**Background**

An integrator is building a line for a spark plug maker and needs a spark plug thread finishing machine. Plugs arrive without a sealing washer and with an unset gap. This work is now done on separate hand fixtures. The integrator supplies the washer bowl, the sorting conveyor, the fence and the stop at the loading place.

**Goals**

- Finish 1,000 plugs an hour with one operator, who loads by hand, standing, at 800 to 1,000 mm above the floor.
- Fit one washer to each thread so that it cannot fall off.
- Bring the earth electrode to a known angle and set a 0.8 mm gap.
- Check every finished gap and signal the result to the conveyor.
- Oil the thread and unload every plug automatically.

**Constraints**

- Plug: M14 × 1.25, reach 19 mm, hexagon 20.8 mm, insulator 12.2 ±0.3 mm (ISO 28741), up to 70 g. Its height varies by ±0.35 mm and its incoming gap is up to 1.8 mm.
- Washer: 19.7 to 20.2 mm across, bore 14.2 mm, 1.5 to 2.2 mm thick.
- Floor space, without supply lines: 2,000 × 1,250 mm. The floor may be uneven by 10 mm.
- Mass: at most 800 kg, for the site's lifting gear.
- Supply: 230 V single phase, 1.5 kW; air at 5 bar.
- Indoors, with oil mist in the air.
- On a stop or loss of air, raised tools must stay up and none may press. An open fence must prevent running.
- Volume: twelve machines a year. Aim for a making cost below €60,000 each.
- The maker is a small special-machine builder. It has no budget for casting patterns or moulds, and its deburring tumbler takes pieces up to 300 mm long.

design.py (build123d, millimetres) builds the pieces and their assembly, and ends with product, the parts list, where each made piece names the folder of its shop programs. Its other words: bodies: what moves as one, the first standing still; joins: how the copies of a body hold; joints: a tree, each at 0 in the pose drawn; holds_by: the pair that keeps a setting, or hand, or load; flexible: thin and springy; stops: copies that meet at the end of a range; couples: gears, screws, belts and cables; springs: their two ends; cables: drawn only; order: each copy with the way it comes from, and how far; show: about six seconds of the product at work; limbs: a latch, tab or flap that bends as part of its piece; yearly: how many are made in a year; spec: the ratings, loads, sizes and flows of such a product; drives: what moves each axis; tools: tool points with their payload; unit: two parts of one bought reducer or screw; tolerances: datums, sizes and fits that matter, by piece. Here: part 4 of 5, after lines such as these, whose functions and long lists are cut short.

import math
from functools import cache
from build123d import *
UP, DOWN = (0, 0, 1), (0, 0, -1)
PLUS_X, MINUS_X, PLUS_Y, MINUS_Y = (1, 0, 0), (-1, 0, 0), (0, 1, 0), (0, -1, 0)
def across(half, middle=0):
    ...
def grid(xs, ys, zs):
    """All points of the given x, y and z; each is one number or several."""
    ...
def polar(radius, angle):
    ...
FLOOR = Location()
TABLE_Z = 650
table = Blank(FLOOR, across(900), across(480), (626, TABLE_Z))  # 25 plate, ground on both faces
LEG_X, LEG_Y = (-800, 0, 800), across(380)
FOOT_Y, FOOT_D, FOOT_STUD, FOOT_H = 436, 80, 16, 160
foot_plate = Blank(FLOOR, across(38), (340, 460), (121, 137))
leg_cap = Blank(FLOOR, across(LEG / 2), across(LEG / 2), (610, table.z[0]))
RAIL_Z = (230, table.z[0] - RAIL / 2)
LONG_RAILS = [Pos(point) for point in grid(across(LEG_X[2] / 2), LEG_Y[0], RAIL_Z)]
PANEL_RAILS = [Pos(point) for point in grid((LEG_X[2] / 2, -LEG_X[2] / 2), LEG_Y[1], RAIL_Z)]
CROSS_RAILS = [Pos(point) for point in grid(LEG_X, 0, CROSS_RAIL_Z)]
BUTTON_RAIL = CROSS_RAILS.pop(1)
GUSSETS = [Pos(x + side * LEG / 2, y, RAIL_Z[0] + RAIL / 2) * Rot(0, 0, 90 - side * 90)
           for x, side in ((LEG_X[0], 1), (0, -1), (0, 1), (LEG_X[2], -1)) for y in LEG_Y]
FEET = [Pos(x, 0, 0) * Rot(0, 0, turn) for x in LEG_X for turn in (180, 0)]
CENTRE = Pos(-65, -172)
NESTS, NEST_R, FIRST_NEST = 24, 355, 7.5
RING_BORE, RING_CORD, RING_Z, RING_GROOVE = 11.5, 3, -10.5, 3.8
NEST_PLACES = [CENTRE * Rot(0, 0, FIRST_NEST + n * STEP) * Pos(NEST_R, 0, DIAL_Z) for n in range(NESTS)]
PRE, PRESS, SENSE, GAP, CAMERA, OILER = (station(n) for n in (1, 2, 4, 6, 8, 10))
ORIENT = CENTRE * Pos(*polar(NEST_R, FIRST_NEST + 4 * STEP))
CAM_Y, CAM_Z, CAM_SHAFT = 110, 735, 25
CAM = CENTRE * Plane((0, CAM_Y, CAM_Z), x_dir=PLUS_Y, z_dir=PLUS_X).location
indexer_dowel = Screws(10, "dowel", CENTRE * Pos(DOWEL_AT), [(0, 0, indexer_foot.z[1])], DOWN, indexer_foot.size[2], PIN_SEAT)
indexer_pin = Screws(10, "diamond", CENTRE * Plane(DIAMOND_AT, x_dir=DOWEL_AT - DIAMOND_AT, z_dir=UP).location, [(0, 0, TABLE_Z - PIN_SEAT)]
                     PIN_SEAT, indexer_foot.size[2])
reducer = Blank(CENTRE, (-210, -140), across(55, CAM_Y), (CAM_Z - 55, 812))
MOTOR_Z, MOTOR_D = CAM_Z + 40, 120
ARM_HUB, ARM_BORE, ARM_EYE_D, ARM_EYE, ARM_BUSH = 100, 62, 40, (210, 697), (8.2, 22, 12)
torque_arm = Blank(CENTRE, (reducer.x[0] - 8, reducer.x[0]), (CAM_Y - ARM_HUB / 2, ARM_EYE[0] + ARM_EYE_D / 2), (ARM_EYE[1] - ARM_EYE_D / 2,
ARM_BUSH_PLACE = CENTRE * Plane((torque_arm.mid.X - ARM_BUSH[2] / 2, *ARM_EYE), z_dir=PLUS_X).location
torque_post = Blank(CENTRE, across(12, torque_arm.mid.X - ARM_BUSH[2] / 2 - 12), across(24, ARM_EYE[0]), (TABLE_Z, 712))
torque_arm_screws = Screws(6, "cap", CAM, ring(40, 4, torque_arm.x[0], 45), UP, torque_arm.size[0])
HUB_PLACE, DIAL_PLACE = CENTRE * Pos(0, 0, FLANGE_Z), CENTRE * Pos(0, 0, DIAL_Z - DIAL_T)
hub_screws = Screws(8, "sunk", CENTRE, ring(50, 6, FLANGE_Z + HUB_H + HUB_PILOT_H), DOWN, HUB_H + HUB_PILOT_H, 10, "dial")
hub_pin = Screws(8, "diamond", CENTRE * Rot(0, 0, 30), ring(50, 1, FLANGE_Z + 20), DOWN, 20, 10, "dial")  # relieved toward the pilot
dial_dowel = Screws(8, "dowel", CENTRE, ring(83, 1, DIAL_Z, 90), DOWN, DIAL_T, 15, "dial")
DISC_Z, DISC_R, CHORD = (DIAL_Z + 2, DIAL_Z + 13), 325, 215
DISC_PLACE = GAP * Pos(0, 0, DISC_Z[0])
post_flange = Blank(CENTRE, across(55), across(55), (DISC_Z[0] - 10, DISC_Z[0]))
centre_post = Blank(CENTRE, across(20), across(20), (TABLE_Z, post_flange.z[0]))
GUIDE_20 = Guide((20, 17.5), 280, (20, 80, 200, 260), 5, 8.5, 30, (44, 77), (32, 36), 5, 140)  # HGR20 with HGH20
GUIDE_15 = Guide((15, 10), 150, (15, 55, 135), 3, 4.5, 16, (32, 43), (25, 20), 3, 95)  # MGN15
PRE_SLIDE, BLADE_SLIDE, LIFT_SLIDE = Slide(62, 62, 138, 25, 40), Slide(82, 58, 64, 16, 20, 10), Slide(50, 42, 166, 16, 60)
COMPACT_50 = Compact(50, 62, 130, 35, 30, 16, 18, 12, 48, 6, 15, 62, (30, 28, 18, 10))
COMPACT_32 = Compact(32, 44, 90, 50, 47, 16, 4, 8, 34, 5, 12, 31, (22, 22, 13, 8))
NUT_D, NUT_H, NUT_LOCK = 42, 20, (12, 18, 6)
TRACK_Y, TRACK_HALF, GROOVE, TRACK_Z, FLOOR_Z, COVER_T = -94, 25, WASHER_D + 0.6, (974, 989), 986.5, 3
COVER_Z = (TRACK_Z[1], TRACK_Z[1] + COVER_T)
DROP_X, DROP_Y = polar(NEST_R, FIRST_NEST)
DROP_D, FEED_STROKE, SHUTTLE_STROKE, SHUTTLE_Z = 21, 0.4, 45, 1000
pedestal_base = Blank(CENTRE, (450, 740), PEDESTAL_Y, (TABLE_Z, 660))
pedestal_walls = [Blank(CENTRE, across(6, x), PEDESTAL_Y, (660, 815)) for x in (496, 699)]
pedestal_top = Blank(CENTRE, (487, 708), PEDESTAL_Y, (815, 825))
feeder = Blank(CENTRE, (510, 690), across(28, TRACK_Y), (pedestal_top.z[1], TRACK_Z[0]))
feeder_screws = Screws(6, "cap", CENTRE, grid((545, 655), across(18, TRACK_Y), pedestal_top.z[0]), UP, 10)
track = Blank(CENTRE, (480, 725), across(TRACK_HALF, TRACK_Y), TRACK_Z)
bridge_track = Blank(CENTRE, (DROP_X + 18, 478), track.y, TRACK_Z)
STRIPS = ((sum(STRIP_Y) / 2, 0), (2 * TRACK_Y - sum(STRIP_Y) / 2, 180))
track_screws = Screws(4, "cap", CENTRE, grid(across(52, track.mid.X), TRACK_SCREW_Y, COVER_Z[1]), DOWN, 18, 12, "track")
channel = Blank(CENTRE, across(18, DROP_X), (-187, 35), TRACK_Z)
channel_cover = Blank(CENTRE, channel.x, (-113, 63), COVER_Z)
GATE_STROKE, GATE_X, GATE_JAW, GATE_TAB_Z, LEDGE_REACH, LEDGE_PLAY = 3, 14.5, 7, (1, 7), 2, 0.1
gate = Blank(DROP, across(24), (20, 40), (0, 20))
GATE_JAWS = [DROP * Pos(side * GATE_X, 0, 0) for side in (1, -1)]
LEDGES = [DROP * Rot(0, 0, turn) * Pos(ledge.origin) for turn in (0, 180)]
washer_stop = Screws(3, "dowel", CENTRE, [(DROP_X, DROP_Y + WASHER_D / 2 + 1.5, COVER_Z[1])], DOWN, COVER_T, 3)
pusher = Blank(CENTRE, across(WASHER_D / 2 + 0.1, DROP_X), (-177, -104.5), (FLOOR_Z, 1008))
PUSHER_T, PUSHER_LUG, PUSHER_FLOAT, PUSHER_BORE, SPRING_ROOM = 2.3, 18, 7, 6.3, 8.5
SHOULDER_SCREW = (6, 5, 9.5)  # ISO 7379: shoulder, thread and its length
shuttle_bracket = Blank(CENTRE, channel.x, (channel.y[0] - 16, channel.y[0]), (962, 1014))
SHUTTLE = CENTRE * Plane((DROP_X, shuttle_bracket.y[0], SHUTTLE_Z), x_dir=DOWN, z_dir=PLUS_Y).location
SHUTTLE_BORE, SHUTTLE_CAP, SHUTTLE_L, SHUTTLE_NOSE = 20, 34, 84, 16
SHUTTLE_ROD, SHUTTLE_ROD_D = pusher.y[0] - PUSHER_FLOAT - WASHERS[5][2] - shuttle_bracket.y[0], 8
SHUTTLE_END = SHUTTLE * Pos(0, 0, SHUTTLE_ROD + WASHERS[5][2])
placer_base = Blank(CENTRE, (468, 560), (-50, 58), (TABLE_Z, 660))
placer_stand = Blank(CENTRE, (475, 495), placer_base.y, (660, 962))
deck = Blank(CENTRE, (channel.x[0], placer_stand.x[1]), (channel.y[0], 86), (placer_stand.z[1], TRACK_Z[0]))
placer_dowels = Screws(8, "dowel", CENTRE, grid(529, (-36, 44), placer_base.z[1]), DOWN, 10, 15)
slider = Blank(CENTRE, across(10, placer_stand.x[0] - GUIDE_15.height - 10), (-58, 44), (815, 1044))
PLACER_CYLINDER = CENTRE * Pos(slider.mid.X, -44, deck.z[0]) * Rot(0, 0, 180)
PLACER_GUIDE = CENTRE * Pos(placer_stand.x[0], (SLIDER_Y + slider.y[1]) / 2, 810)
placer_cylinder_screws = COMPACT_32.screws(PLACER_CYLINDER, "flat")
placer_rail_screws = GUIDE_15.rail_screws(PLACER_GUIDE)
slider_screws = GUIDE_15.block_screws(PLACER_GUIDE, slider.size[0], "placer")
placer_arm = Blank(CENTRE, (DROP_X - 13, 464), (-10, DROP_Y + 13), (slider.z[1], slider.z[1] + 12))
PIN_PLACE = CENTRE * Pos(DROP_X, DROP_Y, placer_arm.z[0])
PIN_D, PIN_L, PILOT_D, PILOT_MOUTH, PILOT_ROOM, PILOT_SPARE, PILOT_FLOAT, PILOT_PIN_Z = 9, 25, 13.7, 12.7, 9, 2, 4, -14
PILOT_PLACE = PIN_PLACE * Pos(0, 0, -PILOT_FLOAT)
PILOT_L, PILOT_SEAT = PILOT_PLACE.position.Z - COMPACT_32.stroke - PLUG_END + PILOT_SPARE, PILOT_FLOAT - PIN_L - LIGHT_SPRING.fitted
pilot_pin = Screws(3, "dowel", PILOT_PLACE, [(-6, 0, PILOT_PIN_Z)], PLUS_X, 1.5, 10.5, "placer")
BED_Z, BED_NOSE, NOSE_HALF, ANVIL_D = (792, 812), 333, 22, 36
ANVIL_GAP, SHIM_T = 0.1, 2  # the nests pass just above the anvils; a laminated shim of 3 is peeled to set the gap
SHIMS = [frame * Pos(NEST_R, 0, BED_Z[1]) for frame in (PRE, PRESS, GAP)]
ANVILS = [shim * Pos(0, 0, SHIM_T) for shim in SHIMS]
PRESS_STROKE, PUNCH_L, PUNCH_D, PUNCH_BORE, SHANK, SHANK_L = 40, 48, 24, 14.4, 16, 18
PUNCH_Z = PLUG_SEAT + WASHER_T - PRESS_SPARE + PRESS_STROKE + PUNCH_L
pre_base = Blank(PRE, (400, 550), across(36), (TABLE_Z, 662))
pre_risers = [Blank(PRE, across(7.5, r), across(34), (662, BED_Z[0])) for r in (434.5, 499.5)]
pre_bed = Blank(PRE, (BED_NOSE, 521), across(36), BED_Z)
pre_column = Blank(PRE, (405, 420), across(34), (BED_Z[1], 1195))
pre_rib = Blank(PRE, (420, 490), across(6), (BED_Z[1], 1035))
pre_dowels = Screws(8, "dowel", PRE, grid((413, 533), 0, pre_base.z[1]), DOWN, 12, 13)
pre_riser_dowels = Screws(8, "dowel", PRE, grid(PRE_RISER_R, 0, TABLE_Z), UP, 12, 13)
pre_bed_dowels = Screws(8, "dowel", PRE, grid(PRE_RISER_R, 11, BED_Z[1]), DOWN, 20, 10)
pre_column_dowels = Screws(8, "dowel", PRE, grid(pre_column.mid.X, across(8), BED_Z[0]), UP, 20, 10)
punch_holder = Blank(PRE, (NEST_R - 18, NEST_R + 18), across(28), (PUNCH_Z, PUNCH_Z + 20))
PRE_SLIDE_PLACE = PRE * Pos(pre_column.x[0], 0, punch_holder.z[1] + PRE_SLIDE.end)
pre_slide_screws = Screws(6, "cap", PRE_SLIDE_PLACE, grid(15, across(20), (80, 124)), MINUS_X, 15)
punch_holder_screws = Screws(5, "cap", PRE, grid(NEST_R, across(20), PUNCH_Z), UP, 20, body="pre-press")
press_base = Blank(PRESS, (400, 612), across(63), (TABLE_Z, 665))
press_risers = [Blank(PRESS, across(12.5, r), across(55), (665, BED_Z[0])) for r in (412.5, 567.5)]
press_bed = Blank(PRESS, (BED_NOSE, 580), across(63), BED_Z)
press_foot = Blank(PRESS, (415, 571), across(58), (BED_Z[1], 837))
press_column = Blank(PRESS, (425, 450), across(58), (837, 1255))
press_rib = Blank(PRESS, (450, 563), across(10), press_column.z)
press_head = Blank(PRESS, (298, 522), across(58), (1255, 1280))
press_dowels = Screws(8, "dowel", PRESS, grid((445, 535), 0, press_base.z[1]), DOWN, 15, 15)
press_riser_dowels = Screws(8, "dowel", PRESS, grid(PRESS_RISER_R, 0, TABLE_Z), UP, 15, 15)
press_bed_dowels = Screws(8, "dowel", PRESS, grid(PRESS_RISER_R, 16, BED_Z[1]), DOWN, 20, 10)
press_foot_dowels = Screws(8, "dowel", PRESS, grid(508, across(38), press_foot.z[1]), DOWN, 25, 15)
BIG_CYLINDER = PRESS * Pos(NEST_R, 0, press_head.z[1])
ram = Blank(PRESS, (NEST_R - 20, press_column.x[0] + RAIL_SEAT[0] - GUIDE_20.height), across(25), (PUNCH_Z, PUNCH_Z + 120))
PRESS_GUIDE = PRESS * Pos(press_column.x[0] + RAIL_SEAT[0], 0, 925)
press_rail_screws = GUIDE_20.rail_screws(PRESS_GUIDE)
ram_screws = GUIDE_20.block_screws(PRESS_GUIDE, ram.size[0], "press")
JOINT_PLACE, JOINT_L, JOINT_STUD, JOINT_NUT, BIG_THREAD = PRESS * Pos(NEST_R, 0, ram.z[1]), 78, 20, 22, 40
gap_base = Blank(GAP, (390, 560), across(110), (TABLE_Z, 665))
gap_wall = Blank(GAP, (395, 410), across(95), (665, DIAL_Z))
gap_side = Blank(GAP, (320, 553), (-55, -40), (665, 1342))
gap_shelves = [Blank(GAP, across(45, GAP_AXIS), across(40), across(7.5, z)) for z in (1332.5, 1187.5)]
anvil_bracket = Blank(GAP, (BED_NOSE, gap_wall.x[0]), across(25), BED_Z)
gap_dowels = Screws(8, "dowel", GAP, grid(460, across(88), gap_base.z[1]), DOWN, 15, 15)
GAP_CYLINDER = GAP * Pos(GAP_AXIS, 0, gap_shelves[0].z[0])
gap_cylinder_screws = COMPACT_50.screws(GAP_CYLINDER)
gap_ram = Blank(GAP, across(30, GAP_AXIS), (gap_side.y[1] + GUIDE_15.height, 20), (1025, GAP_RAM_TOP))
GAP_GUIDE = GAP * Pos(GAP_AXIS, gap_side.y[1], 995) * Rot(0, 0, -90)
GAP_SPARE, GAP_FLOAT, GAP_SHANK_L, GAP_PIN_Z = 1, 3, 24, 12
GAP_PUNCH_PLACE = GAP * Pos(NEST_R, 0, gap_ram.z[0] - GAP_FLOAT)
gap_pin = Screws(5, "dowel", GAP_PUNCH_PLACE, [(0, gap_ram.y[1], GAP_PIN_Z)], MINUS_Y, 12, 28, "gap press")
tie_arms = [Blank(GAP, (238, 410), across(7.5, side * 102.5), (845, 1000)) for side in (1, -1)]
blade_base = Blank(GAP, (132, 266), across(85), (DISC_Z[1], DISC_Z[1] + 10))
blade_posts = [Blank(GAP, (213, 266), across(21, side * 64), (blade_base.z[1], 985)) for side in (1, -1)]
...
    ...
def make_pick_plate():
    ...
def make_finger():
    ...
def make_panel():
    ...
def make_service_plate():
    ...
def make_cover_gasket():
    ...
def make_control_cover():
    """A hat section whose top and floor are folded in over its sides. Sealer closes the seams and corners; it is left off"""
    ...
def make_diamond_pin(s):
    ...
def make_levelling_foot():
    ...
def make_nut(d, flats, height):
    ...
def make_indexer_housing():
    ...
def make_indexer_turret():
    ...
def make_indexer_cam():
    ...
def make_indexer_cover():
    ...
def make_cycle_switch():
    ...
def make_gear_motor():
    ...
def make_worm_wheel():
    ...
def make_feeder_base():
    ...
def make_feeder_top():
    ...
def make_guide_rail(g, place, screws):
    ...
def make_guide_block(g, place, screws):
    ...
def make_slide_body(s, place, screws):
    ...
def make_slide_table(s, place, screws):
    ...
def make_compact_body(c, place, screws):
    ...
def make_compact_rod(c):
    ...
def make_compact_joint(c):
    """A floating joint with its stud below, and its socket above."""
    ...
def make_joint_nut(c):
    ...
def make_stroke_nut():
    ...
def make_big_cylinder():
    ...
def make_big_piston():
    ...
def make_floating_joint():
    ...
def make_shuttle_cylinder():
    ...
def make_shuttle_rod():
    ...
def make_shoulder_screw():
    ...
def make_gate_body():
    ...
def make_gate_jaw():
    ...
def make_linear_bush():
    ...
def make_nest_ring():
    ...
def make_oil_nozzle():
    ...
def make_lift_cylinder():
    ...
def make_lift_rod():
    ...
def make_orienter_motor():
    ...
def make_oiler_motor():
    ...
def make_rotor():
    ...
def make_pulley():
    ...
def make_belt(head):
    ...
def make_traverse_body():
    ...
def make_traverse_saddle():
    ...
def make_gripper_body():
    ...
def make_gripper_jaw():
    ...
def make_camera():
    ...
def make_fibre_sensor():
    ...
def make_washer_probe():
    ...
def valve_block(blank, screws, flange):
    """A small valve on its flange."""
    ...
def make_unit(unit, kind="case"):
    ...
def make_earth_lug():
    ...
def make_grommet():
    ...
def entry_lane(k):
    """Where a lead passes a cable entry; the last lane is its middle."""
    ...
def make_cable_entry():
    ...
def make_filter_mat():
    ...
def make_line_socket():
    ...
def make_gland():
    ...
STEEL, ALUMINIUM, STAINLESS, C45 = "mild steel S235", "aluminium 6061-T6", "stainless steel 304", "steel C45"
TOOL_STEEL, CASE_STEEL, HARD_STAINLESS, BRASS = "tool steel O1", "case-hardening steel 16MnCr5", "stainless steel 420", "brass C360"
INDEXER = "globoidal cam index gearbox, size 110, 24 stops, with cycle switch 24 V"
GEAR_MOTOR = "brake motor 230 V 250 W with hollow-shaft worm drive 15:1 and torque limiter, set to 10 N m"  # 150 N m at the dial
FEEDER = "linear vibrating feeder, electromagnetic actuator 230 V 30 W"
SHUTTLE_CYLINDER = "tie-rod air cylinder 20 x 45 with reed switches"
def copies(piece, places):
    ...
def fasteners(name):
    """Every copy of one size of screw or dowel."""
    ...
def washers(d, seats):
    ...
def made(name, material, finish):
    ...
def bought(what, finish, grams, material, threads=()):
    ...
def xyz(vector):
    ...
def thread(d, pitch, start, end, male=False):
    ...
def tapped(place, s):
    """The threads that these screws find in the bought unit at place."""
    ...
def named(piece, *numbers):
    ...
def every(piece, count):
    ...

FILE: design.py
# Air axes at 5 bar: joint, the body it runs on, its frame and way, stroke, cylinder and piston, force in N, speed in mm/s
AIR_AXES = [
    ("shuttle", "frame", SHUTTLE, UP, SHUTTLE_STROKE, ["Shuttle cylinder-1", "Shuttle rod-1"], 150, 200),
    ("placer", "frame", PLACER_CYLINDER, DOWN, COMPACT_32.stroke, ["Placer cylinder-1", "Placer rod-1"], 300, 200),
    ("pre-press", "frame", PRE_SLIDE_PLACE * Pos(-PRE_SLIDE.depth, 0, 0), DOWN, PRE_SLIDE.stroke, ["Pre-press slide-1", "Pre-press table-1"], 490, 100),
    ("press", "frame", BIG_CYLINDER, DOWN, PRESS_STROKE, ["Press cylinder-1", "Press piston-1"], 3900, 80),
    ("orienter carriage", "frame", ORIENTER_CYLINDER, DOWN, COMPACT_50.stroke, ["Lift cylinder-1", "Lift rod-1"], 880, 150),
    ("blade", "frame", BLADE_SLIDE_PLACE * Pos(-BLADE_SLIDE.depth, 0, 0), DOWN, BLADE_SLIDE.stroke, ["Blade slide-1", "Blade table-1"], 150, 100),
    ("gap press", "frame", GAP_CYLINDER, DOWN, COMPACT_50.stroke, ["Lift cylinder-2", "Lift rod-2"], 880, 60),
    ("oiler carriage", "frame", OILER_CYLINDER, DOWN, OILER_STROKE, ["Oiler rod-1", "Oiler cylinder-1"], 880, 150),
    ("traverse", "frame", saddle.place * Pos(0, 0, saddle.size[2] / 2), MINUS_X, TRAVERSE_STROKE, ["Traverse body-1", "Traverse saddle-1"], 150, 500),
    ("lift", "traverse", LIFT_PLACE * Pos(-LIFT_SLIDE.depth, 0, 0), DOWN, LIFT_SLIDE.stroke, ["Unloader slide-1", "Unloader table-1"], 150, 300),
    *[(f"jaw {n}", "lift", JAWS[n - 1] * Pos(0, JAW_Y[0], -GRIPPER[2]), MINUS_Y, JAW_STROKE, [f"Gripper body-{(n + 1) // 2}", f"Gripper jaw-{n}"], 30, 30)
      for n in (1, 2, 3, 4)],
    *[(f"gate {n}", "frame", GATE_JAWS[n - 1] * Pos(0, gate.y[0] + 6, 7), way, GATE_STROKE, ["Gate body-1", f"Gate jaw-{n}"], 15, 30)
      for n, way in ((1, PLUS_X), (2, MINUS_X))],
]
# Tools that give way: joint, the body it runs on, its frame and way, travel, and what meets at rest and at the end
GIVING = [
    ("pusher", "shuttle", SHUTTLE_END, DOWN, PUSHER_FLOAT, ["Pusher-1", "Shoulder screw-1"], ["Pusher-1", "Washer M5-3"]),
    ("pilot", "placer", PILOT_PLACE, UP, PILOT_FLOAT, ["Pilot-1", *pilot_pin.copies], ["Pilot-1", "Placer arm-1"]),
    ("gap punch", "gap press", GAP_PUNCH_PLACE, UP, GAP_FLOAT, ["Gap punch-1", *gap_pin.copies], ["Gap punch-1", "Gap ram-1"]),
]
PILOT_SPRING, GAP_SPRING_PLACE = PILOT_PLACE * Pos(0, 0, PILOT_SEAT), GAP_PUNCH_PLACE * Pos(0, 0, GAP_SHANK_L)
WELDS = [*[(f"{piece}-{n}", f"Leg-{n}") for piece in ("Foot plate", "Leg cap") for n in range(1, 7)],
         *[(rail, f"Leg-{leg + k}") for rail, leg in zip(["Button rail-1", *every("Cross rail", 5)], (1, 1, 3, 3, 5, 5)) for k in (0, 1)],
         *[(rail, f"Leg-{leg + k}") for rail, leg in zip([*every("Long rail", 4), *every("Panel rail", 4)], (1, 1, 3, 3, 4, 4, 2, 2))
           for k in (0, 2)],
         *zip(every("Gusset", 8), named("Leg", 1, 2, 3, 4, 3, 4, 5, 6)),
         *zip(every("Gusset", 8), [*["Long rail-1", "Panel rail-3"] * 2, *["Long rail-3", "Panel rail-1"] * 2]),
         *[(arm, "Long rail-2") for arm in every("Shelf arm", 3)],
         *[(f"Press {a}-1", f"Press {b}-1") for a in ("column", "rib") for b in ("foot", "head")], ("Press rib-1", "Press column-1")]
PRESSED = [*[(nest, "Dial-1") for nest in every("Nest", NESTS)],
           *[(dowel, piece) for s, piece in ((hub_pin, "Hub-1"), (dial_dowel, "Hub-1"), (dog_pin, "Dog cup-1"), (cross_pin, "Spindle-1"),
                                             (pilot_pin, "Placer pin-1"), (gap_pin, "Gap ram-1"), (washer_stop, "Channel cover-1"),
                                             (pre_riser_dowels, "Pre-press base-1"), (pre_bed_dowels, "Pre-press bed-1"), (pre_column_dowels, "Pre-press bed-1"),
                                             (press_riser_dowels, "Press base-1"), (press_bed_dowels, "Press bed-1"), (press_foot_dowels, "Press bed-1"),
                                             *[(s, "Table-1") for s in (indexer_dowel, indexer_pin, placer_dowels, pre_dowels, press_dowels, gap_dowels,
                                                                        orienter_dowels, oiler_dowels)])
             for dowel in s.copies],
           ("Felt ring-1", "Felt cup-1"), ("Arm bush-1", "Torque arm-1"),
           *[(f"Bearing inner ring-{n}", f"Spindle-{(n + 1) // 2}") for n in range(1, 5)],
           *[(grommet, "Table-1") for grommet in every("Grommet", len(TABLE_WAYS))], *[(entry, "Panel-1") for entry in every("Cable entry", 3)]]
# At the trial assembly, before paint, each station is set to a master plug and screwed tight; these pairs' dowel holes are then reamed as one
REAMED_TOGETHER = [*[(base, "Table") for base in ("Placer base", "Pre-press base", "Press base", "Orienter base", "Gap base", "Oiler sole", "Oiler base")],
                   ("Oiler base", "Oiler sole"), ("Press foot", "Press bed"), ("Pre-press column", "Pre-press bed")]
TOOLS_DOWN = {name: stroke for name, _, _, _, stroke, *_ in AIR_AXES if name in ("placer", "pre-press", "press", "orienter carriage", "gap press", "oiler carriage")}
STROKE_NUTS = [place * Pos(0, 0, c.nut_z) for place, c in ((PLACER_CYLINDER, COMPACT_32), (ORIENTER_CYLINDER, COMPACT_50), (GAP_CYLINDER, COMPACT_50))]
NUT_STOPS = {"placer": ["Stroke nut-1", "Deck-1"], "orienter carriage": ["Stroke nut-2", "Orienter top-1"], "gap press": ["Stroke nut-3", "Gap shelf-1"]}
FORCES = {name: force for name, *_, force, _ in AIR_AXES}
GRIP, GATE = [f"jaw {n}" for n in (1, 2, 3, 4)], ["gate 1", "gate 2"]

# ---------------------------------------------------------------- hoses and leads
AIR, LEAD, EARTH, OIL = "dark blue plastic", "black rubber", "green plastic", "clear"
BEND = 3.5  # bend radius, in diameters
LOOM_Z = (520, 545)  # leads and hoses cross under the table at these heights, between the cross rails
LOOP_Z = 960  # where the oiler's moving lines leave their ties


def on(frame, *points):
    return [(frame * Pos(p)).position for p in points]


def into(place, ports, k, out, length=FITTING_L):
    """The last straight into a unit's fitting or plug."""
    base, way = Vector(ports[0][k]), Vector(ports[1])
    return on(place, base + way * (length + out), base + way * length)


def rising(name, x, y, z):
    """A line's own place in one of the table's grommets, at the height where it first turns."""
    return on(TABLE_WAYS[name], (x, y, z - TABLE_Z))


def run(d, finish, corners, body=None, moving=None):
    """A line through its corners on the frame; it hangs free from the last of them to those on a moving body."""
    through = []
    for name, points in (("frame", corners), (body, moving))[:2 if body else 1]:
        ways = [(b - a).normalized() for a, b in zip(points, points[1:])]
        stops = [(points[0], ways[0])]
        for corner, before, after in zip(points[1:], ways, ways[1:]):
            back = BEND * d * math.tan(math.radians(before.get_angle(after)) / 2)
            stops += [(corner - before * back, before), (corner + after * back, after)]
        through += [[name, xyz(p), xyz(way)] for p, way in stops + [(points[-1], ways[-1])]]
    return {"d": d, "finish": finish, "through": through}


def under(start, corners, z):
    """From the panel up to the loom's height, and across to below the first corner."""
    return [*start, Vector(start[-1].X, start[-1].Y, z), Vector(corners[0].X, corners[0].Y, z), *corners]


def hose(valve, port, d, corners, *moving):
    x, depth, z = (VALVES / 2 - 0.5 - valve) * VALVE_PITCH, valve_island.size[1], 15 - 30 * port
    start = on(valve_island.place, (x, depth, z), (x, depth + 30 + 12 * port, z))
    return run(d, AIR, under(start, corners, LOOM_Z[1] + 12 * port), *moving)


def from_terminals(n):
    """From the terminal strip through one of the panel's cable entries, in a lane of its own, and down into a drip loop."""
    x, lift = entry_lane(n // 3)
    way, low = PANEL_WAYS[n % 3].position + Vector(x, 0, lift), terminals.place.position.Z - terminals.size[2] / 2
    y, out, sag = panel.y[1] + 40 - lift, panel.y[0] - 130 - 8 * (n // 3), way.Z - 30
    return [Vector(way.X, y, low), Vector(way.X, y, way.Z), Vector(way.X, way.Y - 50, way.Z), Vector(way.X, way.Y - 95, sag), Vector(way.X, out, sag)]


def lead(n, d, corners, *moving):
    return run(d, LEAD, under(from_terminals(n), corners, LOOM_Z[0] + 7 * (n % 3)), *moving)


def link(a, a_x, b, b_x, lane, finish=LEAD):
    """Wires between two units on the panel, through the gap between its two rows."""
    y, duct = panel.y[1] + 8 + 5 * lane, 422
    ends = [(unit.place.position.X + x, unit.place.position.Z + math.copysign(unit.size[2] / 2, duct - unit.place.position.Z)) for unit, x in ((a, a_x), (b, b_x))]
    return run(4, finish, [Vector(x, y, z) for x, z in (ends[0], (ends[0][0], duct), (ends[1][0], duct), ends[1])])


def behind_press(x, lane, top):
    """From the presses' grommet under the press bed and up behind its column."""
    r = WAYS["presses"][1] + x
    return [*rising("presses", x, lane, 715), *on(PRE, (r, 205, 715), (r, 205, 1235 + x)), *on(PRESS, (NEST_R, 103 + x, 1235 + x), (NEST_R, 103 + x, top))]


def behind_orienter(x, y, lane, top):
    return [*rising("orienter", x, y, 705), *on(ORIENT, (70, 185 + y, 705), (lane, 185 + y, 705), (lane, 185 + y, top))]


def along_orienter_arm(x, y, lane, top):
    return [*behind_orienter(x, y, lane, 1060), *on(ORIENT, (lane, 0, 1060), (lane, 0, top))]


def behind_pre_press(x, y, lane, top):
    return [*rising("presses", x, y, 755), *on(PRE, (467 + x, 46, 755), (467 + x, 46, 830), (431, lane, 900), (431, lane, top))]


def beside_placer(x, y, top):
    return [*rising("placer", x, y, 760), *on(CENTRE, (400 + x, y - 4, 850), (400 + x, y - 4, top))]


def under_deck(x):
    return [*beside_placer(x, 5, 956), *on(CENTRE, (400 + x, TRACK_Y - x, 956), (DROP_X + x, TRACK_Y - x, 956), (DROP_X + x, channel.y[0] + 15, 956))]


def along_tie_arm(x, z):
    """From the gap press's grommet over the plugs to the inner disc, by the tie arm on the oiler's side."""
    return [*rising("gap", x, 8, 930), *on(GAP, (400, 90, z), (200, 90, z))]


def to_sensor(x, z):
    """The same by the other tie arm."""
    return [*rising("gap", x, -8, z - 52), *on(GAP, (400, -8, z - 52), (400, -90, z - 52), (400, -90, z), (205, -90, z))]


def oiler_loop(x, y, z, lane):
    return [*rising("oiler", x, y, z), *on(OILER, (550, y, z), (550, lane, z + 60), (550, lane, LOOP_Z))]


def along_hood(x, r, z, top):
    return [*rising("oiler", x, -9, 850), *on(OILER, (394 + x, -58, 850), (394 + x, -58, z), (r, -58, z), (r, -58, top))]


def drape(lane):
    return rising("unloader", *polar(10, lane * 360 / 11), 700 if lane > 7 else 760)


def to_traverse(lane, end):
    return [*drape(lane), Vector(end[-1].X, end[-1].Y, 880), end[-1]]


def to_lift(k, end):
    hang = (-520, -425 + 6 * k)
    return [Vector(*hang, 1150), Vector(*hang, end[0].Z), *end]


def barrel(n, out):
    return on(EARTH_LUGS[n], (EARTH_L + out, 0, 2), (EARTH_L, 0, 2))


VALVE_PORTS = grid(across(blade_valve.size[0] / 4), 0, blade_valve.size[2]), UP
OIL_PORTS = grid(across(oil_valve.size[0] / 4), 0, oil_valve.size[2]), UP

HOSES = [
    *[hose(0, k, 4, to_traverse(8 + k, into(traverse.place, TRAVERSE_PORTS, k, 20))) for k in (0, 1)],
    *[hose(1, k, 4, drape(k), "traverse", to_lift(k, into(LIFT_PLACE, LIFT_SLIDE.ports, k, 18))) for k in (0, 1)],
    *[hose(2 + n, k, 4, drape(2 + 2 * n + k), "lift", into(GRIPPERS[n], GRIPPER_PORTS, k, 120 + 65 * n)) for n in (0, 1) for k in (0, 1)],
    *[hose(4, k, 6, oiler_loop(7, 4 - 8 * k, 800, -12 - 10 * k), "oiler carriage", into(OILER_CYLINDER, LIFT_PORTS, k, 5)) for k in (0, 1)],
    *[hose(5, k, 6, [*rising("gap", 7 - 14 * k, 0, port.Z), port]) for k in (0, 1) for _, port in [into(GAP_CYLINDER, COMPACT_50.ports, k, 0)]],
    hose(6, 0, 4, [*along_tie_arm(-6, 962), *on(GAP, (140, 78, 926), (95, 30, 926), (65, 22, 926), (65, 0.5, 926))]),
    *[hose(7, k, 6, [*along_orienter_arm(0, 8 * k - 4, 8 * k - 74, port.Z), port]) for k in (0, 1) for _, port in [into(ORIENTER_CYLINDER, COMPACT_50.ports, k, 0)]],
    *[hose(8, k, 8, [*behind_press(10 * k - 5, 5, port.Z), port]) for k in (0, 1) for _, port in [into(BIG_CYLINDER, BIG_PORTS, k, 0)]],
    *[hose(9, k, 6, [*behind_pre_press(8 * k - 4, -5, 12 + 8 * k, port[0].Z), *port]) for k in (0, 1) for port in [into(PRE_SLIDE_PLACE, PRE_SLIDE.ports, k, 24)]],
    *[hose(10, k, 4, [*beside_placer(0, -1 - 6 * k, port[0].Z), *port]) for k in (0, 1) for port in [into(PLACER_CYLINDER, COMPACT_32.ports, k, 15)]],
    *[hose(11, k, 4, [*under_deck(1 - 7 * k), *into(SHUTTLE, SHUTTLE_PORTS, 1 - k, 15)]) for k in (0, 1)],
    *[hose(12, k, 4, [*rising("placer", 5 * k - 4, 10.5, port[0].Z), *port]) for k in (0, 1) for port in [into(gate.place, GATE_PORTS, k, 24 - 7 * k)]],
    # blade valve to its slide
    *[run(4, AIR, [*into(blade_valve.place, VALVE_PORTS, 1 - k, 18, 0)[::-1], *on(GAP, (102, 20 * k - 10, 958)), *into(BLADE_SLIDE_PLACE, BLADE_SLIDE.ports, 1 - k, 8)])
      for k in (0, 1)],
    # works air to the air unit, and on to the valves and the oil tank
    run(8, AIR, on(air_unit.place, (25, 380, -346), (25, 100, -346), (25, 100, 40), (25, air_unit.size[1], 40))),
    run(8, AIR, [*on(air_unit.place, (air_unit.size[0] / 2, 12, 40), (105, 12, 40), (105, -55, 130), (230, -55, 130)),
                 *on(valve_island.place, (180, 12, 10), (valve_island.size[0] / 2, 12, 10))]),
    run(4, AIR, [*on(air_unit.place, (-air_unit.size[0] / 2, 30, 40)), *on(oil_tank.place, (oil_tank.size[0] / 2, 30, 40))]),
    # oil from the tank to the metering valve, and from there to the nozzle
    run(4, OIL, under(on(oil_tank.place, (-oil_tank.size[0] / 2, 30, 40), (-70, 30, 40), (-70, -35, 40)),
                      [*along_hood(0, 292, 975, 1040), *into(oil_valve.place, OIL_PORTS, 0, 18, 0)], 566)),
    run(2, OIL, [*into(oil_valve.place, OIL_PORTS, 1, 9, 0)[::-1], *on(OILER, (OIL_WAY_R, 0, 1031), (OIL_WAY_R, 0, 965), (300, 0, 965)),
                 *on(NOZZLE, (0, 0, -25), (0, 0, -NOZZLE_TAIL))]),
]
LEADS = [
    # motors and feeder
    lead(30, 8, [*rising("drive", 0, 0, MOTOR_Z), *on(CENTRE, (-260, -20, MOTOR_Z))]),
    lead(0, 6, [*rising("feed", 0, 0, 850), *on(CENTRE, (590, feeder.y[1], 850))]),
    lead(1, 6, behind_orienter(8, 0, -20, 1020), "orienter carriage", into(orienter.motor, ORIENTER_PLUG, 0, 10)),
    lead(2, 6, oiler_loop(-7, -3, 815, -36), "oiler carriage", [*on(oiler.motor, (110, -62, 48)), *into(oiler.motor, OILER_PLUG, 0, 22)]),
    # sensors, camera and local valves
    lead(3, 4, [*rising("drive", 0, 9, 672), *on(CENTRE, (-290, 250, 672), (121, 250, 672), (121, 250, 828), (121, CAM_Y, 828), (121, CAM_Y, CAM_Z + 72))]),
    lead(4, 6, [*rising("camera", 0, 0, 880), into(camera.place, CAMERA_PLUG, 0, 0)[1]]),
    lead(5, 3, [*to_sensor(-4, 967), *on(SENSE, (250, 0, fibre_sensor.mid.Z), (fibre_sensor.x[0], 0, fibre_sensor.mid.Z))]),
    lead(6, 3, [*to_sensor(4, 961), *on(GAP, (205, -100, 916), (CHORD - 3, -200, 916)), *on(PROBE, (0, 0, 94), (0, 0, 74))]),
    lead(31, 3, [*rising("gap", 0, 11.5, 930), *on(GAP, (400, 90, 958), (200, 90, 958), (150, 105, 916), (-130, 115, 916)),
                 *on(NEST_PROBE, (0, 0, 94), (0, 0, 74))]),
    lead(7, 3, [*along_tie_arm(0, 966), *on(GAP, (140, 78, 931), (100, 30, 931), (81, 18, 931), (81, 0.5, 931))]),
    lead(8, 3, [*along_hood(6, oil_valve.mid.X, 968, 1011), *on(OILER, (oil_valve.mid.X, -oil_valve.size[1] / 4, 1011))]),
    # the pair of reed switches on each cylinder
    lead(9, 3, [*under_deck(6), *on(SHUTTLE, (44, -8, -14), (44, 0, -36), (SHUTTLE_BORE / 2 + 3, 0, -36))]),
    lead(10, 3, [*beside_placer(7, -1, 917), *on(CENTRE, (407, -34, 917), (427, -34, 917))]),
    lead(11, 3, [*behind_pre_press(-11, 0, 40, 1100), *on(PRE, (380, 50, 1100), (380, PRE_SLIDE.width / 2, 1100))]),
    lead(12, 3, [*behind_press(11, 0, 1368), *on(BIG_CYLINDER, (16, 75, 88), (16, 51, 88))]),
    lead(13, 3, [*along_orienter_arm(-8, -9, -59, 1150), *on(ORIENTER_CYLINDER, (50, -15, -120), (50, -15, -65), (COMPACT_50.square / 2, -15, -65))]),
    lead(14, 3, [*rising("gap", 0, 0, 1260), *on(GAP_CYLINDER, (COMPACT_50.square / 2, 0, -65))]),
    lead(15, 3, [*along_tie_arm(6, 970), *on(GAP, (140, 78, 940), (120, 55, 940), (120, 30, 940), (138, 30, 940))]),
    lead(16, 3, oiler_loop(0, 9, 800, -3), "oiler carriage", on(OILER_CYLINDER, (45, 0, 68), (27.5, 0, 68))),
    lead(17, 3, to_traverse(10, on(traverse.place, (-150, 0, 0)))),
    lead(18, 3, drape(6), "traverse", to_lift(2, on(LIFT_PLACE, (-15, 0, LIFT_SLIDE.length + 40), (-15, 0, LIFT_SLIDE.length)))),
    lead(19, 3, drape(7), "lift", on(GRIPPERS[0], (-140, 0, -24), (-GRIPPER[0] / 2, 0, -24))),
    lead(26, 3, rising("unloader", 0, 0, 760), "lift", on(GRIPPERS[1], (-205, 0, -24), (-GRIPPER[0] / 2, 0, -24))),
    lead(27, 3, [*rising("placer", 6, 10, 984), *on(gate.place, (45, 4, 10), (gate.size[0] / 2, 4, 10))]),
    # valve island, dump valve, stop buttons and the line's sockets
    run(6, LEAD, [*from_terminals(21), *on(valve_island.place, (-100, 12, -90), (-100, 12, -valve_island.size[2] / 2))]),
    run(5, LEAD, under(from_terminals(22), on(air_unit.place, (80, -40, 55), (80, 40, 55), (air_unit.size[0] / 2, 40, 55)), 532)),
    run(6, LEAD, under(from_terminals(23), on(button_box.place, (BOX[0] / 2, 17, 0)), 550)),
    run(5, LEAD, [*under(from_terminals(24), on(stop_box.place, (66, -95, -85)), RAIL_Z[1] - 66)[:-1],
                  *on(stop_box.place, (66, 17, -85), (66, 17, 0), (stop_box.size[0] / 2, 17, 0))]),
    *[run(6, LEAD, under(from_terminals(28 + k), on(socket, (0, 0, -50), (0, 0, -SOCKET_TAIL)), 550 + 8 * k)) for k, socket in enumerate(LINE_SOCKETS)],
    # earth wires of 1.5 mm2; the cover's is long enough to lift the cover off
    run(3, EARTH, [*barrel(0, 0)[1:], *on(EARTH_LUGS[0], (49.5, 0, 2))]),
    run(3, EARTH, under(from_terminals(20), barrel(1, 0)[1:], 560)),
    run(3, EARTH, under(from_terminals(25), barrel(2, 20), 560)),
    run(3, EARTH, [*barrel(3, 140)[::-1], *on(FLOOR, (449, 430, 276), (620, 430, 276), (620, 400, 276), (620, 400, 327.5))]),
    # mains, three cores of 1 mm2, from the works supply to the main switch, and from that to the breaker
    run(7, LEAD, [*on(FLOOR, (735, 740, 3.5), (735, 460, 3.5)), *into(main_switch.place, SWITCH_PORTS, 0, 148)]),
    run(7, LEAD, [*into(main_switch.place, SWITCH_PORTS, 1, 128)[::-1], *on(FLOOR, (715, 433, 290), (715, 295, 290)), *on(MAINS_WAY, (0, 0, 55), (0, 0, -42)),
                  Vector(MAINS_WAY.position.X, panel.y[0] + 42, breaker.place.position.Z - breaker.size[2] / 2)]),
    # on the panel
    link(terminals, 70, breaker, -2, 3, EARTH), link(breaker, 4, contactor, 12, 0), link(breaker, -8, power_supply, 20, 5), link(contactor, 0, inverter, 20, 6),
    link(contactor, -10, feeder_control, 15, 7), link(safety_relay, 5, contactor, -12, 1), link(safety_relay, -5, terminals, -50, 2),
    link(power_supply, 10, terminals, -30, 0), link(power_supply, -20, plc, 110, 0), link(plc, 90, terminals, -80, 1), link(plc, 60, inverter, -10, 2),
    link(inverter, 0, terminals, -70, 3), link(feeder_control, 0, terminals, -60, 4),
    *[link(plc, -75 + 60 * k, driver, -10, 0) for k, driver in enumerate(stepper_drivers)],
    *[link(driver, 8, terminals, -90 + 5 * k, 5 + 3 * k) for k, driver in enumerate(stepper_drivers)],
]

if __name__ == "__main__":
    assembly = Compound(children=[
        *copies(make_foot_plate(), [foot * foot_plate.place for foot in FEET]),  # Foot plate
        *copies(make_leg(), [Pos(point) for point in grid(LEG_X, LEG_Y, foot_plate.z[1])]),  # Leg
        *copies(make_leg_cap(), [Pos(point) for point in grid(LEG_X, LEG_Y, leg_cap.z[0])]),  # Leg cap
        *copies(make_long_rail(), LONG_RAILS),  # Long rail
        *copies(make_panel_rail(), PANEL_RAILS),  # Panel rail
        BUTTON_RAIL * make_button_rail(),  # Button rail-1
        *copies(make_cross_rail(), CROSS_RAILS),  # Cross rail
        *copies(make_gusset(), GUSSETS),  # Gusset
        *copies(make_shelf_arm(), SHELF_ARMS),  # Shelf arm
        *copies(make_levelling_foot(), [foot * Pos(0, FOOT_Y, 0) for foot in FEET]),  # Levelling foot
        *copies(make_nut(FOOT_STUD, 24, 14.8), [foot * Pos(0, FOOT_Y, foot_plate.z[1]) for foot in FEET]),  # Lock nut
        table.place * make_table(),  # Table-1
        CENTRE * Pos(0, 0, TABLE_Z) * make_indexer_housing(),  # Indexer housing-1
        CENTRE * Pos(0, 0, CAM_Z) * make_indexer_turret(),  # Indexer turret-1
        CAM * make_indexer_cam(),  # Indexer cam-1
        CENTRE * Pos(0, 0, CAM_Z + 54) * turned(sleeve(100, 150, 0, 20)),  # Indexer main bearing-1
        CENTRE * Pos(0, 0, CAM_Z - 63) * turned(sleeve(70, 110, 0, 20)),  # Indexer lower bearing-1
        CENTRE * Pos(0, 0, CAM_Z + 84) * turned(sleeve(100, 125, 0, 10)),  # Indexer output seal-1
        *copies(turned(sleeve(CAM_SHAFT, 52, 0, 16)), [CAM * Rot(turn, 0, 0) * Pos(0, 0, 79) for turn in (0, 180)]),  # Indexer input bearing
        *copies(make_indexer_cover(), [CAM * Rot(turn, 0, 0) * Pos(0, 0, 95) for turn in (0, 180)]),  # Indexer cover
        *copies(turned(sleeve(CAM_SHAFT, 40, 0, 7)), [CAM * Rot(turn, 0, 0) * Pos(0, 0, 98) for turn in (0, 180)]),  # Indexer input seal
        CAM * Pos(0, 0, 95) * make_cycle_switch(),  # Cycle switch-1
        reducer.place * make_gear_motor(),  # Gear motor-1
        CAM * Pos(0, 0, reducer.x[0]) * make_worm_wheel(),  # Worm wheel-1
        torque_arm.place * make_torque_arm(),  # Torque arm-1
        ARM_BUSH_PLACE * turned(sleeve(*ARM_BUSH[:2], 0, ARM_BUSH[2])),  # Arm bush-1
        torque_post.place * make_torque_post(),  # Torque post-1
        HUB_PLACE * make_hub(),  # Hub-1
        DIAL_PLACE * make_dial(),  # Dial-1
        *copies(make_nest(), NEST_PLACES),  # Nest
        *copies(make_nest_ring(), [nest * Pos(0, 0, RING_Z) for nest in NEST_PLACES]),  # Nest ring
        centre_post.place * make_centre_post(),  # Centre post-1
        post_flange.place * make_post_flange(),  # Post flange-1
        DISC_PLACE * make_inner_disc(),  # Inner disc-1
        DISC_PLACE * make_sector(),  # Sector-1
        GUIDE_PLACE * make_curved_guide(),  # Curved guide-1
        pedestal_base.place * make_pedestal_base(),  # Pedestal base-1
        *copies(make_pedestal_wall(), [wall.place for wall in pedestal_walls]),  # Pedestal wall
        pedestal_top.place * make_pedestal_top(),  # Pedestal top-1
        feeder.place * make_feeder_base(),  # Feeder base-1
        feeder.place * make_feeder_top(),  # Feeder top-1
        track.place * make_track(),  # Track-1
        *copies(make_track_cover(), [CENTRE * Pos(track.mid.X, y, COVER_Z[0]) * Rot(0, 0, turn) for y, turn in STRIPS]),  # Track cover
        bridge_track.place * make_fixed_track(),  # Fixed track-1
        *copies(make_fixed_cover(), [CENTRE * Pos(bridge_track.mid.X, y, COVER_Z[0]) * Rot(0, 0, turn) for y, turn in STRIPS]),  # Fixed cover
        channel.place * make_channel(),  # Channel-1
        channel_cover.place * make_channel_cover(),  # Channel cover-1
        pusher.place * make_pusher(),  # Pusher-1
        shuttle_bracket.place * make_shuttle_bracket(),  # Shuttle bracket-1
        SHUTTLE * make_shuttle_cylinder(),  # Shuttle cylinder-1
        SHUTTLE * make_shuttle_rod(),  # Shuttle rod-1
        SHUTTLE_END * make_shoulder_screw(),  # Shoulder screw-1
        *copies(make_light_spring(), [SHUTTLE_END, PILOT_SPRING]),  # Light spring
        gate.place * make_gate_body(),  # Gate body-1
        *copies(make_gate_jaw(), GATE_JAWS),  # Gate jaw
        *copies(make_ledge(), LEDGES),  # Ledge
        placer_base.place * make_placer_base(),  # Placer base-1
        placer_stand.place * make_placer_stand(),  # Placer stand-1
        deck.place * make_deck(),  # Deck-1
        slider.place * make_slider(),  # Slider-1
        placer_arm.place * make_placer_arm(),  # Placer arm-1
        PIN_PLACE * make_placer_pin(),  # Placer pin-1
        PILOT_PLACE * make_pilot(),  # Pilot-1
        *copies(make_guide_rail(GUIDE_15, PLACER_GUIDE, placer_rail_screws), [PLACER_GUIDE, ORIENTER_GUIDE, GAP_GUIDE]),  # Small rail
        *copies(make_guide_block(GUIDE_15, PLACER_GUIDE, slider_screws), [PLACER_GUIDE, ORIENTER_GUIDE, GAP_GUIDE]),  # Small block
        PLACER_CYLINDER * make_compact_body(COMPACT_32, PLACER_CYLINDER, placer_cylinder_screws),  # Placer cylinder-1
        PLACER_CYLINDER * make_compact_rod(COMPACT_32),  # Placer rod-1
        PLACER_CYLINDER * Pos(0, 0, COMPACT_32.foot) * make_compact_joint(COMPACT_32),  # Placer joint-1
        PLACER_CYLINDER * Pos(0, 0, COMPACT_32.foot + COMPACT_32.joint_l) * make_joint_nut(COMPACT_32),  # Joint nut M8-1
        *copies(make_stroke_nut(), STROKE_NUTS),  # Stroke nut
        *copies(make_nut(*NUT_LOCK), [place * Pos(0, 0, NUT_H) for place in STROKE_NUTS]),  # Stroke lock nut
        *copies(turned(sleeve(9, ANVIL_D, 0, SHIM_T)), SHIMS),  # Anvil shim
        *copies(make_anvil(), ANVILS),  # Anvil
        PRE * Pos(NEST_R, 0, PUNCH_Z) * make_punch(),  # Punch-1
        PRESS * Pos(NEST_R, 0, PUNCH_Z) * make_staking_punch(),  # Staking punch-1
        pre_base.place * make_pre_press_base(),  # Pre-press base-1
        *copies(make_pre_press_riser(), [riser.place for riser in pre_risers]),  # Pre-press riser
        pre_bed.place * make_pre_press_bed(),  # Pre-press bed-1
        pre_column.place * make_pre_press_column(),  # Pre-press column-1
        pre_rib.place * make_pre_press_rib(),  # Pre-press rib-1
        punch_holder.place * make_punch_holder(),  # Punch holder-1
        PRE_SLIDE_PLACE * make_slide_body(PRE_SLIDE, PRE_SLIDE_PLACE, pre_slide_screws),  # Pre-press slide-1
        PRE_SLIDE_PLACE * make_slide_table(PRE_SLIDE, PRE_SLIDE_PLACE, punch_holder_screws),  # Pre-press table-1
        press_base.place * make_press_base(),  # Press base-1
        *copies(make_press_riser(), [riser.place for riser in press_risers]),  # Press riser
        press_bed.place * make_press_bed(),  # Press bed-1
        press_foot.place * make_press_foot(),  # Press foot-1
        press_column.place * make_press_column(),  # Press column-1
        press_rib.place * make_press_rib(),  # Press rib-1
        press_head.place * make_press_head(),  # Press head-1
        PRESS_GUIDE * make_guide_rail(GUIDE_20, PRESS_GUIDE, press_rail_screws),  # Press rail-1
        PRESS_GUIDE * make_guide_block(GUIDE_20, PRESS_GUIDE, ram_screws),  # Press block-1
        BIG_CYLINDER * make_big_cylinder(),  # Press cylinder-1
        BIG_CYLINDER * make_big_piston(),  # Press piston-1
        JOINT_PLACE * Pos(0, 0, JOINT_L) * make_nut(20, 30, 10),  # Rod nut-1
        JOINT_PLACE * make_floating_joint(),  # Floating joint-1
        ram.place * make_ram(),  # Ram-1
        gap_base.place * make_gap_base(),  # Gap base-1
        gap_wall.place * make_gap_wall(),  # Gap wall-1
        gap_side.place * make_gap_side(),  # Gap side-1
        *copies(make_gap_shelf(), [level.place for level in gap_shelves]),  # Gap shelf
        anvil_bracket.place * make_anvil_bracket(),  # Anvil bracket-1
        *copies(make_compact_body(COMPACT_50, GAP_CYLINDER, gap_cylinder_screws), [ORIENTER_CYLINDER, GAP_CYLINDER]),  # Lift cylinder
        *copies(make_compact_rod(COMPACT_50), [ORIENTER_CYLINDER, GAP_CYLINDER]),  # Lift rod
        *copies(make_compact_joint(COMPACT_50), [place * Pos(0, 0, COMPACT_50.foot) for place in (ORIENTER_CYLINDER, GAP_CYLINDER)]),  # Lift joint
        *copies(make_joint_nut(COMPACT_50), [place * Pos(0, 0, COMPACT_50.foot + COMPACT_50.joint_l) for place in (ORIENTER_CYLINDER, GAP_CYLINDER)]),  # Joint nut M12
        gap_ram.place * make_gap_ram(),  # Gap ram-1
        GAP_PUNCH_PLACE * make_gap_punch(),  # Gap punch-1
        GAP_SPRING_PLACE * make_gap_spring(),  # Gap spring-1
        *copies(make_tie_arm(), [arm.place for arm in tie_arms]),  # Tie arm
        *copies(make_tie_bar(), [tie.place * Rot(0, 0, turn) for tie, turn in zip(tie_bars, (0, 180))]),  # Tie bar
        blade_base.place * make_blade_base(),  # Blade base-1
        *copies(make_blade_post(), [post.place for post in blade_posts]),  # Blade post
        BLADE_SLIDE_PLACE * make_slide_body(BLADE_SLIDE, BLADE_SLIDE_PLACE, blade_slide_screws),  # Blade slide-1
        BLADE_SLIDE_PLACE * make_slide_table(BLADE_SLIDE, BLADE_SLIDE_PLACE, blade_holder_screws),  # Blade table-1
        blade_holder.place * make_blade_holder(),  # Blade holder-1
        blade.place * make_gauge_blade(),  # Gauge blade-1
        blade_clamp.place * make_blade_clamp(),  # Blade clamp-1
        blade_valve.place * valve_block(blade_valve, blade_valve_screws, 5),  # Blade valve-1
        sensor_stand.place * make_sensor_stand(),  # Sensor stand-1
        sensor_bar.place * make_sensor_bar(),  # Sensor bar-1
        fibre_sensor.place * make_fibre_sensor(),  # Fibre sensor-1
        *copies(make_probe_stand(), [sight * Pos(probe_stand.origin) for sight in (SIGHT, NEST_SIGHT)]),  # Probe stand
        *copies(make_washer_probe(), [PROBE, NEST_PROBE]),  # Washer probe
        *copies(make_nut(PROBE_D, 17, 4), [probe * Pos(0, 0, PROBE_OUT - 4) for probe in (PROBE, NEST_PROBE)]),  # Probe nut
        camera_base.place * make_camera_base(),  # Camera base-1
        camera_stand.place * make_camera_stand(),  # Camera stand-1
        camera_rib.place * make_camera_rib(),  # Camera rib-1
        camera_seat.place * make_camera_seat(),  # Camera seat-1
        camera.place * make_camera(),  # Camera-1
        orienter_base.place * make_orienter_base(),  # Orienter base-1
        orienter_column.place * make_orienter_column(),  # Orienter column-1
        orienter_arm.place * make_orienter_arm(),  # Orienter arm-1
        orienter_wall.place * make_orienter_wall(),  # Orienter wall-1
        orienter_top.place * make_orienter_top(),  # Orienter top-1
        orienter.place * make_orienter_carriage(),  # Orienter carriage-1
        *copies(make_spindle_block(), [head.block for head in SPINDLE_HEADS]),  # Spindle block
        *copies(make_spindle(), [head.place for head in SPINDLE_HEADS]),  # Spindle
        *copies(turned(sleeve(SPINDLE_D, 12.5, 0, BEARING_W)), [place for head in SPINDLE_HEADS for place in head.bearings]),  # Bearing inner ring
        *copies(turned(sleeve(13, BEARING_D, 0, BEARING_W)), [place for head in SPINDLE_HEADS for place in head.bearings]),  # Bearing outer ring
        *copies(make_bearing_spacer(), [head.place for head in SPINDLE_HEADS]),  # Bearing spacer
        orienter.motor * make_orienter_motor(),  # Orienter motor-1
        orienter.motor * make_rotor(),  # Orienter rotor-1
        oiler.motor * make_oiler_motor(),  # Oiler motor-1
        oiler.motor * make_rotor(),  # Oiler rotor-1
        *copies(make_pulley(), [place for head in SPINDLE_HEADS for place in head.pulleys]),  # Pulley
        orienter.place * make_belt(orienter),  # Orienter belt-1
        oiler.place * make_belt(oiler),  # Oiler belt-1

        orienter.cup * make_dog_cup(),  # Dog cup-1
        oiler.cup * make_felt_cup(),  # Felt cup-1
        oiler.cup * Pos(0, 0, FELT_SEAT - FELT_CUP_L - FELT_L) * turned(sleeve(FELT_BORE, FELT_D + 0.4, 0, FELT_L)),  # Felt ring-1
        oiler_sole.place * make_oiler_sole(),  # Oiler sole-1
        oiler_base.place * make_oiler_base(),  # Oiler base-1
        *copies(make_oiler_post(), OILER_POSTS),  # Oiler post
        oiler_shelf.place * make_oiler_shelf(),  # Oiler shelf-1
        *copies(turned(sleeve(*WASHER[:2], 0, WASHER[2])), [post * Pos(0, 0, OILER_POST_L + oiler_shelf.size[2]) for post in OILER_POSTS]),  # Post washer
        *copies(make_linear_bush(), BUSHES),  # Linear bush
        *copies(make_guide_rod(), RODS),  # Guide rod
        oiler.place * make_oiler_carriage(),  # Oiler carriage-1
        OILER_CYLINDER * make_lift_cylinder(),  # Oiler cylinder-1
        OILER_CYLINDER * make_lift_rod(),  # Oiler rod-1
        hood_front.place * make_hood_front(),  # Hood front-1
        *copies(make_hood_side(), [side.place for side in hood_sides]),  # Hood side
        oil_valve.place * valve_block(oil_valve, oil_valve_screws, 8),  # Oil valve-1
        keeper.place * make_keeper(),  # Keeper-1
        NOZZLE * make_oil_nozzle(),  # Oil nozzle-1
        shelf.place * make_shelf(),  # Shelf-1
        *copies(make_socket(), POSTS),  # Socket
        *copies(make_post(), POSTS),  # Post
        *copies(make_post_clamp(), CLAMPS),  # Post clamp
        beam.place * make_beam(),  # Beam-1
        traverse.place * make_traverse_body(),  # Traverse body-1
        saddle.place * make_traverse_saddle(),  # Traverse saddle-1
        carriage_angle.place * make_carriage_angle(),  # Carriage angle-1
        LIFT_PLACE * make_slide_body(LIFT_SLIDE, LIFT_PLACE, lift_screws),  # Unloader slide-1
        LIFT_PLACE * make_slide_table(LIFT_SLIDE, LIFT_PLACE, pick_plate_screws),  # Unloader table-1
        pick_plate.place * make_pick_plate(),  # Pick plate-1
        *copies(make_gripper_body(), GRIPPERS),  # Gripper body
        *copies(make_gripper_jaw(), JAWS),  # Gripper jaw
        *copies(make_finger(), FINGERS),  # Finger
        panel.place * make_panel(),  # Panel-1
        cover.place * make_control_cover(),  # Control cover-1
        gasket.place * make_cover_gasket(),  # Cover gasket-1
        *copies(make_filter_mat(), FILTERS),  # Filter mat
        service_plate.place * make_service_plate(),  # Service plate-1
        *copies(make_line_socket(), LINE_SOCKETS),  # Line socket
        main_switch.place * make_unit(main_switch, "switch"),  # Main switch-1
        breaker.place * make_unit(breaker),  # Breaker-1
        contactor.place * make_unit(contactor),  # Contactor-1
        safety_relay.place * make_unit(safety_relay),  # Safety relay-1
        power_supply.place * make_unit(power_supply),  # Power supply-1
        plc.place * make_unit(plc),  # PLC-1
        terminals.place * make_unit(terminals),  # Terminal strip-1
        inverter.place * make_unit(inverter),  # Inverter-1
        feeder_control.place * make_unit(feeder_control),  # Feeder controller-1
        *copies(make_unit(stepper_drivers[0]), [unit.place for unit in stepper_drivers]),  # Stepper driver
        valve_island.place * make_unit(valve_island, "valves"),  # Valve island-1
        air_unit.place * make_unit(air_unit, "bowls"),  # Air unit-1
        oil_tank.place * make_unit(oil_tank, "bowls"),  # Oil tank-1
        button_box.place * make_unit(button_box, "buttons"),  # Button box-1
        stop_box.place * make_unit(stop_box, "stop"),  # Stop box-1
        *copies(make_earth_lug(), EARTH_LUGS),  # Earth lug
        EARTH_LUGS[3] * Pos(0, 0, EARTH_T) * make_nut(4, 7, 3.2),  # Earth nut-1
        *copies(make_grommet(), TABLE_WAYS.values()),  # Grommet
        *copies(make_cable_entry(), PANEL_WAYS),  # Cable entry
        MAINS_WAY * make_gland(),  # Gland-1
        *washers(5, [*blade_holder_screws.seats, SHUTTLE_END]),  # Washer M5
        *washers(6, camera_base_screws.seats),  # Washer M6
        *washers(8, shelf_screws.seats),  # Washer M8
        *fasteners("Button screw M4x8"),  # Button screw M4x8
        *fasteners("Button screw M4x10"),  # Button screw M4x10
        *fasteners("Button screw M4x16"),  # Button screw M4x16
        *fasteners("Button screw M5x20"),  # Button screw M5x20
        *fasteners("Button screw M10x35"),  # Button screw M10x35
        *fasteners("Cap screw M3x10"),  # Cap screw M3x10
        *fasteners("Cap screw M3x12"),  # Cap screw M3x12
        *fasteners("Cap screw M3x20"),  # Cap screw M3x20
        *fasteners("Cap screw M3x25"),  # Cap screw M3x25
        *fasteners("Cap screw M3x30"),  # Cap screw M3x30
        *fasteners("Cap screw M3x40"),  # Cap screw M3x40
        *fasteners("Cap screw M4x5"),  # Cap screw M4x5
        *fasteners("Cap screw M4x8"),  # Cap screw M4x8
        *fasteners("Cap screw M4x10"),  # Cap screw M4x10
        *fasteners("Cap screw M4x12"),  # Cap screw M4x12
        *fasteners("Cap screw M4x16"),  # Cap screw M4x16
        *fasteners("Cap screw M4x20"),  # Cap screw M4x20
        *fasteners("Cap screw M4x25"),  # Cap screw M4x25
        *fasteners("Cap screw M4x30"),  # Cap screw M4x30
        *fasteners("Cap screw M4x40"),  # Cap screw M4x40
        *fasteners("Cap screw M5x16"),  # Cap screw M5x16
        *fasteners("Cap screw M5x20"),  # Cap screw M5x20
        *fasteners("Cap screw M5x25"),  # Cap screw M5x25
        *fasteners("Cap screw M5x30"),  # Cap screw M5x30
        *fasteners("Cap screw M5x60"),  # Cap screw M5x60
        *fasteners("Cap screw M6x16"),  # Cap screw M6x16
        *fasteners("Cap screw M6x20"),  # Cap screw M6x20
        *fasteners("Cap screw M6x25"),  # Cap screw M6x25
        *fasteners("Cap screw M6x30"),  # Cap screw M6x30
        *fasteners("Cap screw M6x35"),  # Cap screw M6x35
        *fasteners("Cap screw M6x65"),  # Cap screw M6x65
        *fasteners("Cap screw M8x25"),  # Cap screw M8x25
        *fasteners("Cap screw M8x30"),  # Cap screw M8x30
        *fasteners("Cap screw M8x40"),  # Cap screw M8x40
        *fasteners("Cap screw M10x30"),  # Cap screw M10x30
        *fasteners("Cap screw M10x40"),  # Cap screw M10x40
        *fasteners("Cap screw M12x30"),  # Cap screw M12x30
        *fasteners("Cap screw M12x35"),  # Cap screw M12x35
        hub_pin.seats[0] * make_diamond_pin(hub_pin),  # Diamond pin 8x30-1
        indexer_pin.seats[0] * make_diamond_pin(indexer_pin),  # Diamond pin 10x35-1
        *fasteners("Dowel 3x6"),  # Dowel 3x6
        *fasteners("Dowel 3x12"),  # Dowel 3x12
        *fasteners("Dowel 3x20"),  # Dowel 3x20
        *fasteners("Dowel 5x40"),  # Dowel 5x40
        *fasteners("Dowel 8x25"),  # Dowel 8x25
        *fasteners("Dowel 8x30"),  # Dowel 8x30
        *fasteners("Dowel 8x40"),  # Dowel 8x40
        *fasteners("Dowel 10x35"),  # Dowel 10x35
        *fasteners("Flat screw M3x12"),  # Flat screw M3x12
        *fasteners("Flat screw M4x16"),  # Flat screw M4x16
        *fasteners("Flat screw M4x20"),  # Flat screw M4x20
        *fasteners("Flat screw M5x20"),  # Flat screw M5x20
        *fasteners("Flat screw M6x20"),  # Flat screw M6x20
        *fasteners("Flat screw M6x25"),  # Flat screw M6x25
        *fasteners("Flat screw M8x25"),  # Flat screw M8x25
        *fasteners("Flat screw M8x30"),  # Flat screw M8x30
        *fasteners("Flat screw M10x35"),  # Flat screw M10x35
        *fasteners("Flat screw M12x40"),  # Flat screw M12x40
        *fasteners("Set screw M4x5"),  # Set screw M4x5
        *fasteners("Set screw M4x6"),  # Set screw M4x6
        *fasteners("Set screw M6x10"),  # Set screw M6x10
        *fasteners("Set screw M8x8"),  # Set screw M8x8
    ])

product = {
    "name": "Spark plug thread finishing machine",
    "yearly": 12,
    "pieces": {
        "Foot plate": made("Foot plate", STEEL, "#c9a08c paint"),
        "Leg": made("Leg", STEEL, "#35585a paint"),
        "Leg cap": made("Leg cap", STEEL, "#35585a paint"),
        "Long rail": made("Long rail", STEEL, "#86b083 paint"),
        "Panel rail": made("Panel rail", STEEL, "#86b083 paint"),
        "Button rail": made("Button rail", STEEL, "#86b083 paint"),
        "Cross rail": made("Cross rail", STEEL, "#86b083 paint"),
        "Gusset": made("Gusset", STEEL, "#3d5a30 paint"),
        "Shelf arm": made("Shelf arm", STEEL, "#86b083 paint"),
        "Levelling foot": bought("levelling foot 80, M16 x 125", "#c40808 paint", 480, "steel", [thread(FOOT_STUD, 2, (0, 0, FOOT_H), (0, 0, 36), True)]),
        "Lock nut": {"bought": "ISO4032 M16"},
        "Table": made("Table", STEEL, "#4dffe6 paint"),
        "Indexer housing": bought(INDEXER, "grey paint", 27000, "cast iron"),
        "Indexer turret": bought(INDEXER, "steel", 12000, "steel", tapped(CENTRE * Pos(0, 0, CAM_Z), hub_screws)),
        "Indexer cam": bought(INDEXER, "steel", 3200, "steel"),
        "Indexer main bearing": bought(INDEXER, "steel", 1450, "steel"),
        "Indexer lower bearing": bought(INDEXER, "steel", 600, "steel"),
        "Indexer output seal": bought(INDEXER, "black rubber", 60, "rubber NBR"),
        "Indexer input bearing": bought(INDEXER, "steel", 150, "steel"),
        "Indexer cover": bought(INDEXER, "grey paint", 280, "cast iron"),
        "Indexer input seal": bought(INDEXER, "black rubber", 10, "rubber NBR"),
        "Cycle switch": bought(INDEXER, "steel", 90, "steel"),
        "Gear motor": bought(GEAR_MOTOR, "#3a5f8f paint", 10500, "aluminium", tapped(reducer.place, torque_arm_screws)),
        "Worm wheel": bought(GEAR_MOTOR, "bronze", 700, "bronze"),
        "Torque arm": made("Torque arm", STEEL, "grey paint"),
        "Arm bush": bought("rubber-metal bush 8 x 22 x 12", "black rubber", 14, "steel"),
        "Torque post": made("Torque post", STEEL, "grey paint"),
        "Hub": made("Hub", ALUMINIUM, "aluminium"),
        "Dial": made("Dial", ALUMINIUM, "#4d6bcc paint"),
        "Nest": made("Nest", TOOL_STEEL, "blued steel"),
        "Nest ring": bought("O-ring 11.5 x 3, NBR 50 Shore A", "black rubber", 0.4, "rubber NBR"),
        "Centre post": made("Centre post", C45, "blackened steel"),
        "Post flange": made("Post flange", STEEL, "blackened steel"),
        "Inner disc": made("Inner disc", ALUMINIUM, "#4d6bcc paint"),
        "Sector": made("Sector", ALUMINIUM, "#4d80ff paint"),
        "Curved guide": made("Curved guide", STEEL, "#d5ffe0 paint"),
        "Pedestal base": made("Pedestal base", STEEL, "#ffee55 paint"),
        "Pedestal wall": made("Pedestal wall", STEEL, "#b8a820 paint"),
        "Pedestal top": made("Pedestal top", STEEL, "#70a878 paint"),
        "Feeder base": bought(FEEDER, "#1f8898 paint", 4300, "steel", tapped(feeder.place, feeder_screws)),
        "Feeder top": bought(FEEDER, "#5a2838 paint", 700, "aluminium", tapped(feeder.place, track_screws)),
        "Track": made("Track", HARD_STAINLESS, "stainless steel"),
        "Track cover": made("Track cover", STAINLESS, "#6c8888 paint"),
        "Fixed track": made("Fixed track", HARD_STAINLESS, "stainless steel"),
        "Fixed cover": made("Fixed cover", STAINLESS, "#b848b0 paint"),
        "Channel": made("Channel", HARD_STAINLESS, "stainless steel"),
        "Channel cover": made("Channel cover", STAINLESS, "#8c8c58 paint"),
        "Pusher": made("Pusher", HARD_STAINLESS, "stainless steel"),
        "Shuttle bracket": made("Shuttle bracket", ALUMINIUM, "#70b880 paint"),
        "Shuttle cylinder": bought(SHUTTLE_CYLINDER, "#d88484 paint", 190, "aluminium", [thread(16, 1.5, (0, 0, 0), (0, 0, SHUTTLE_NOSE), True)]),
        "Shuttle rod": bought(SHUTTLE_CYLINDER, "chrome", 40, "steel", [thread(5, 0.8, (0, 0, SHUTTLE_ROD), (0, 0, SHUTTLE_ROD - SHOULDER_SCREW[2] - 2))]),
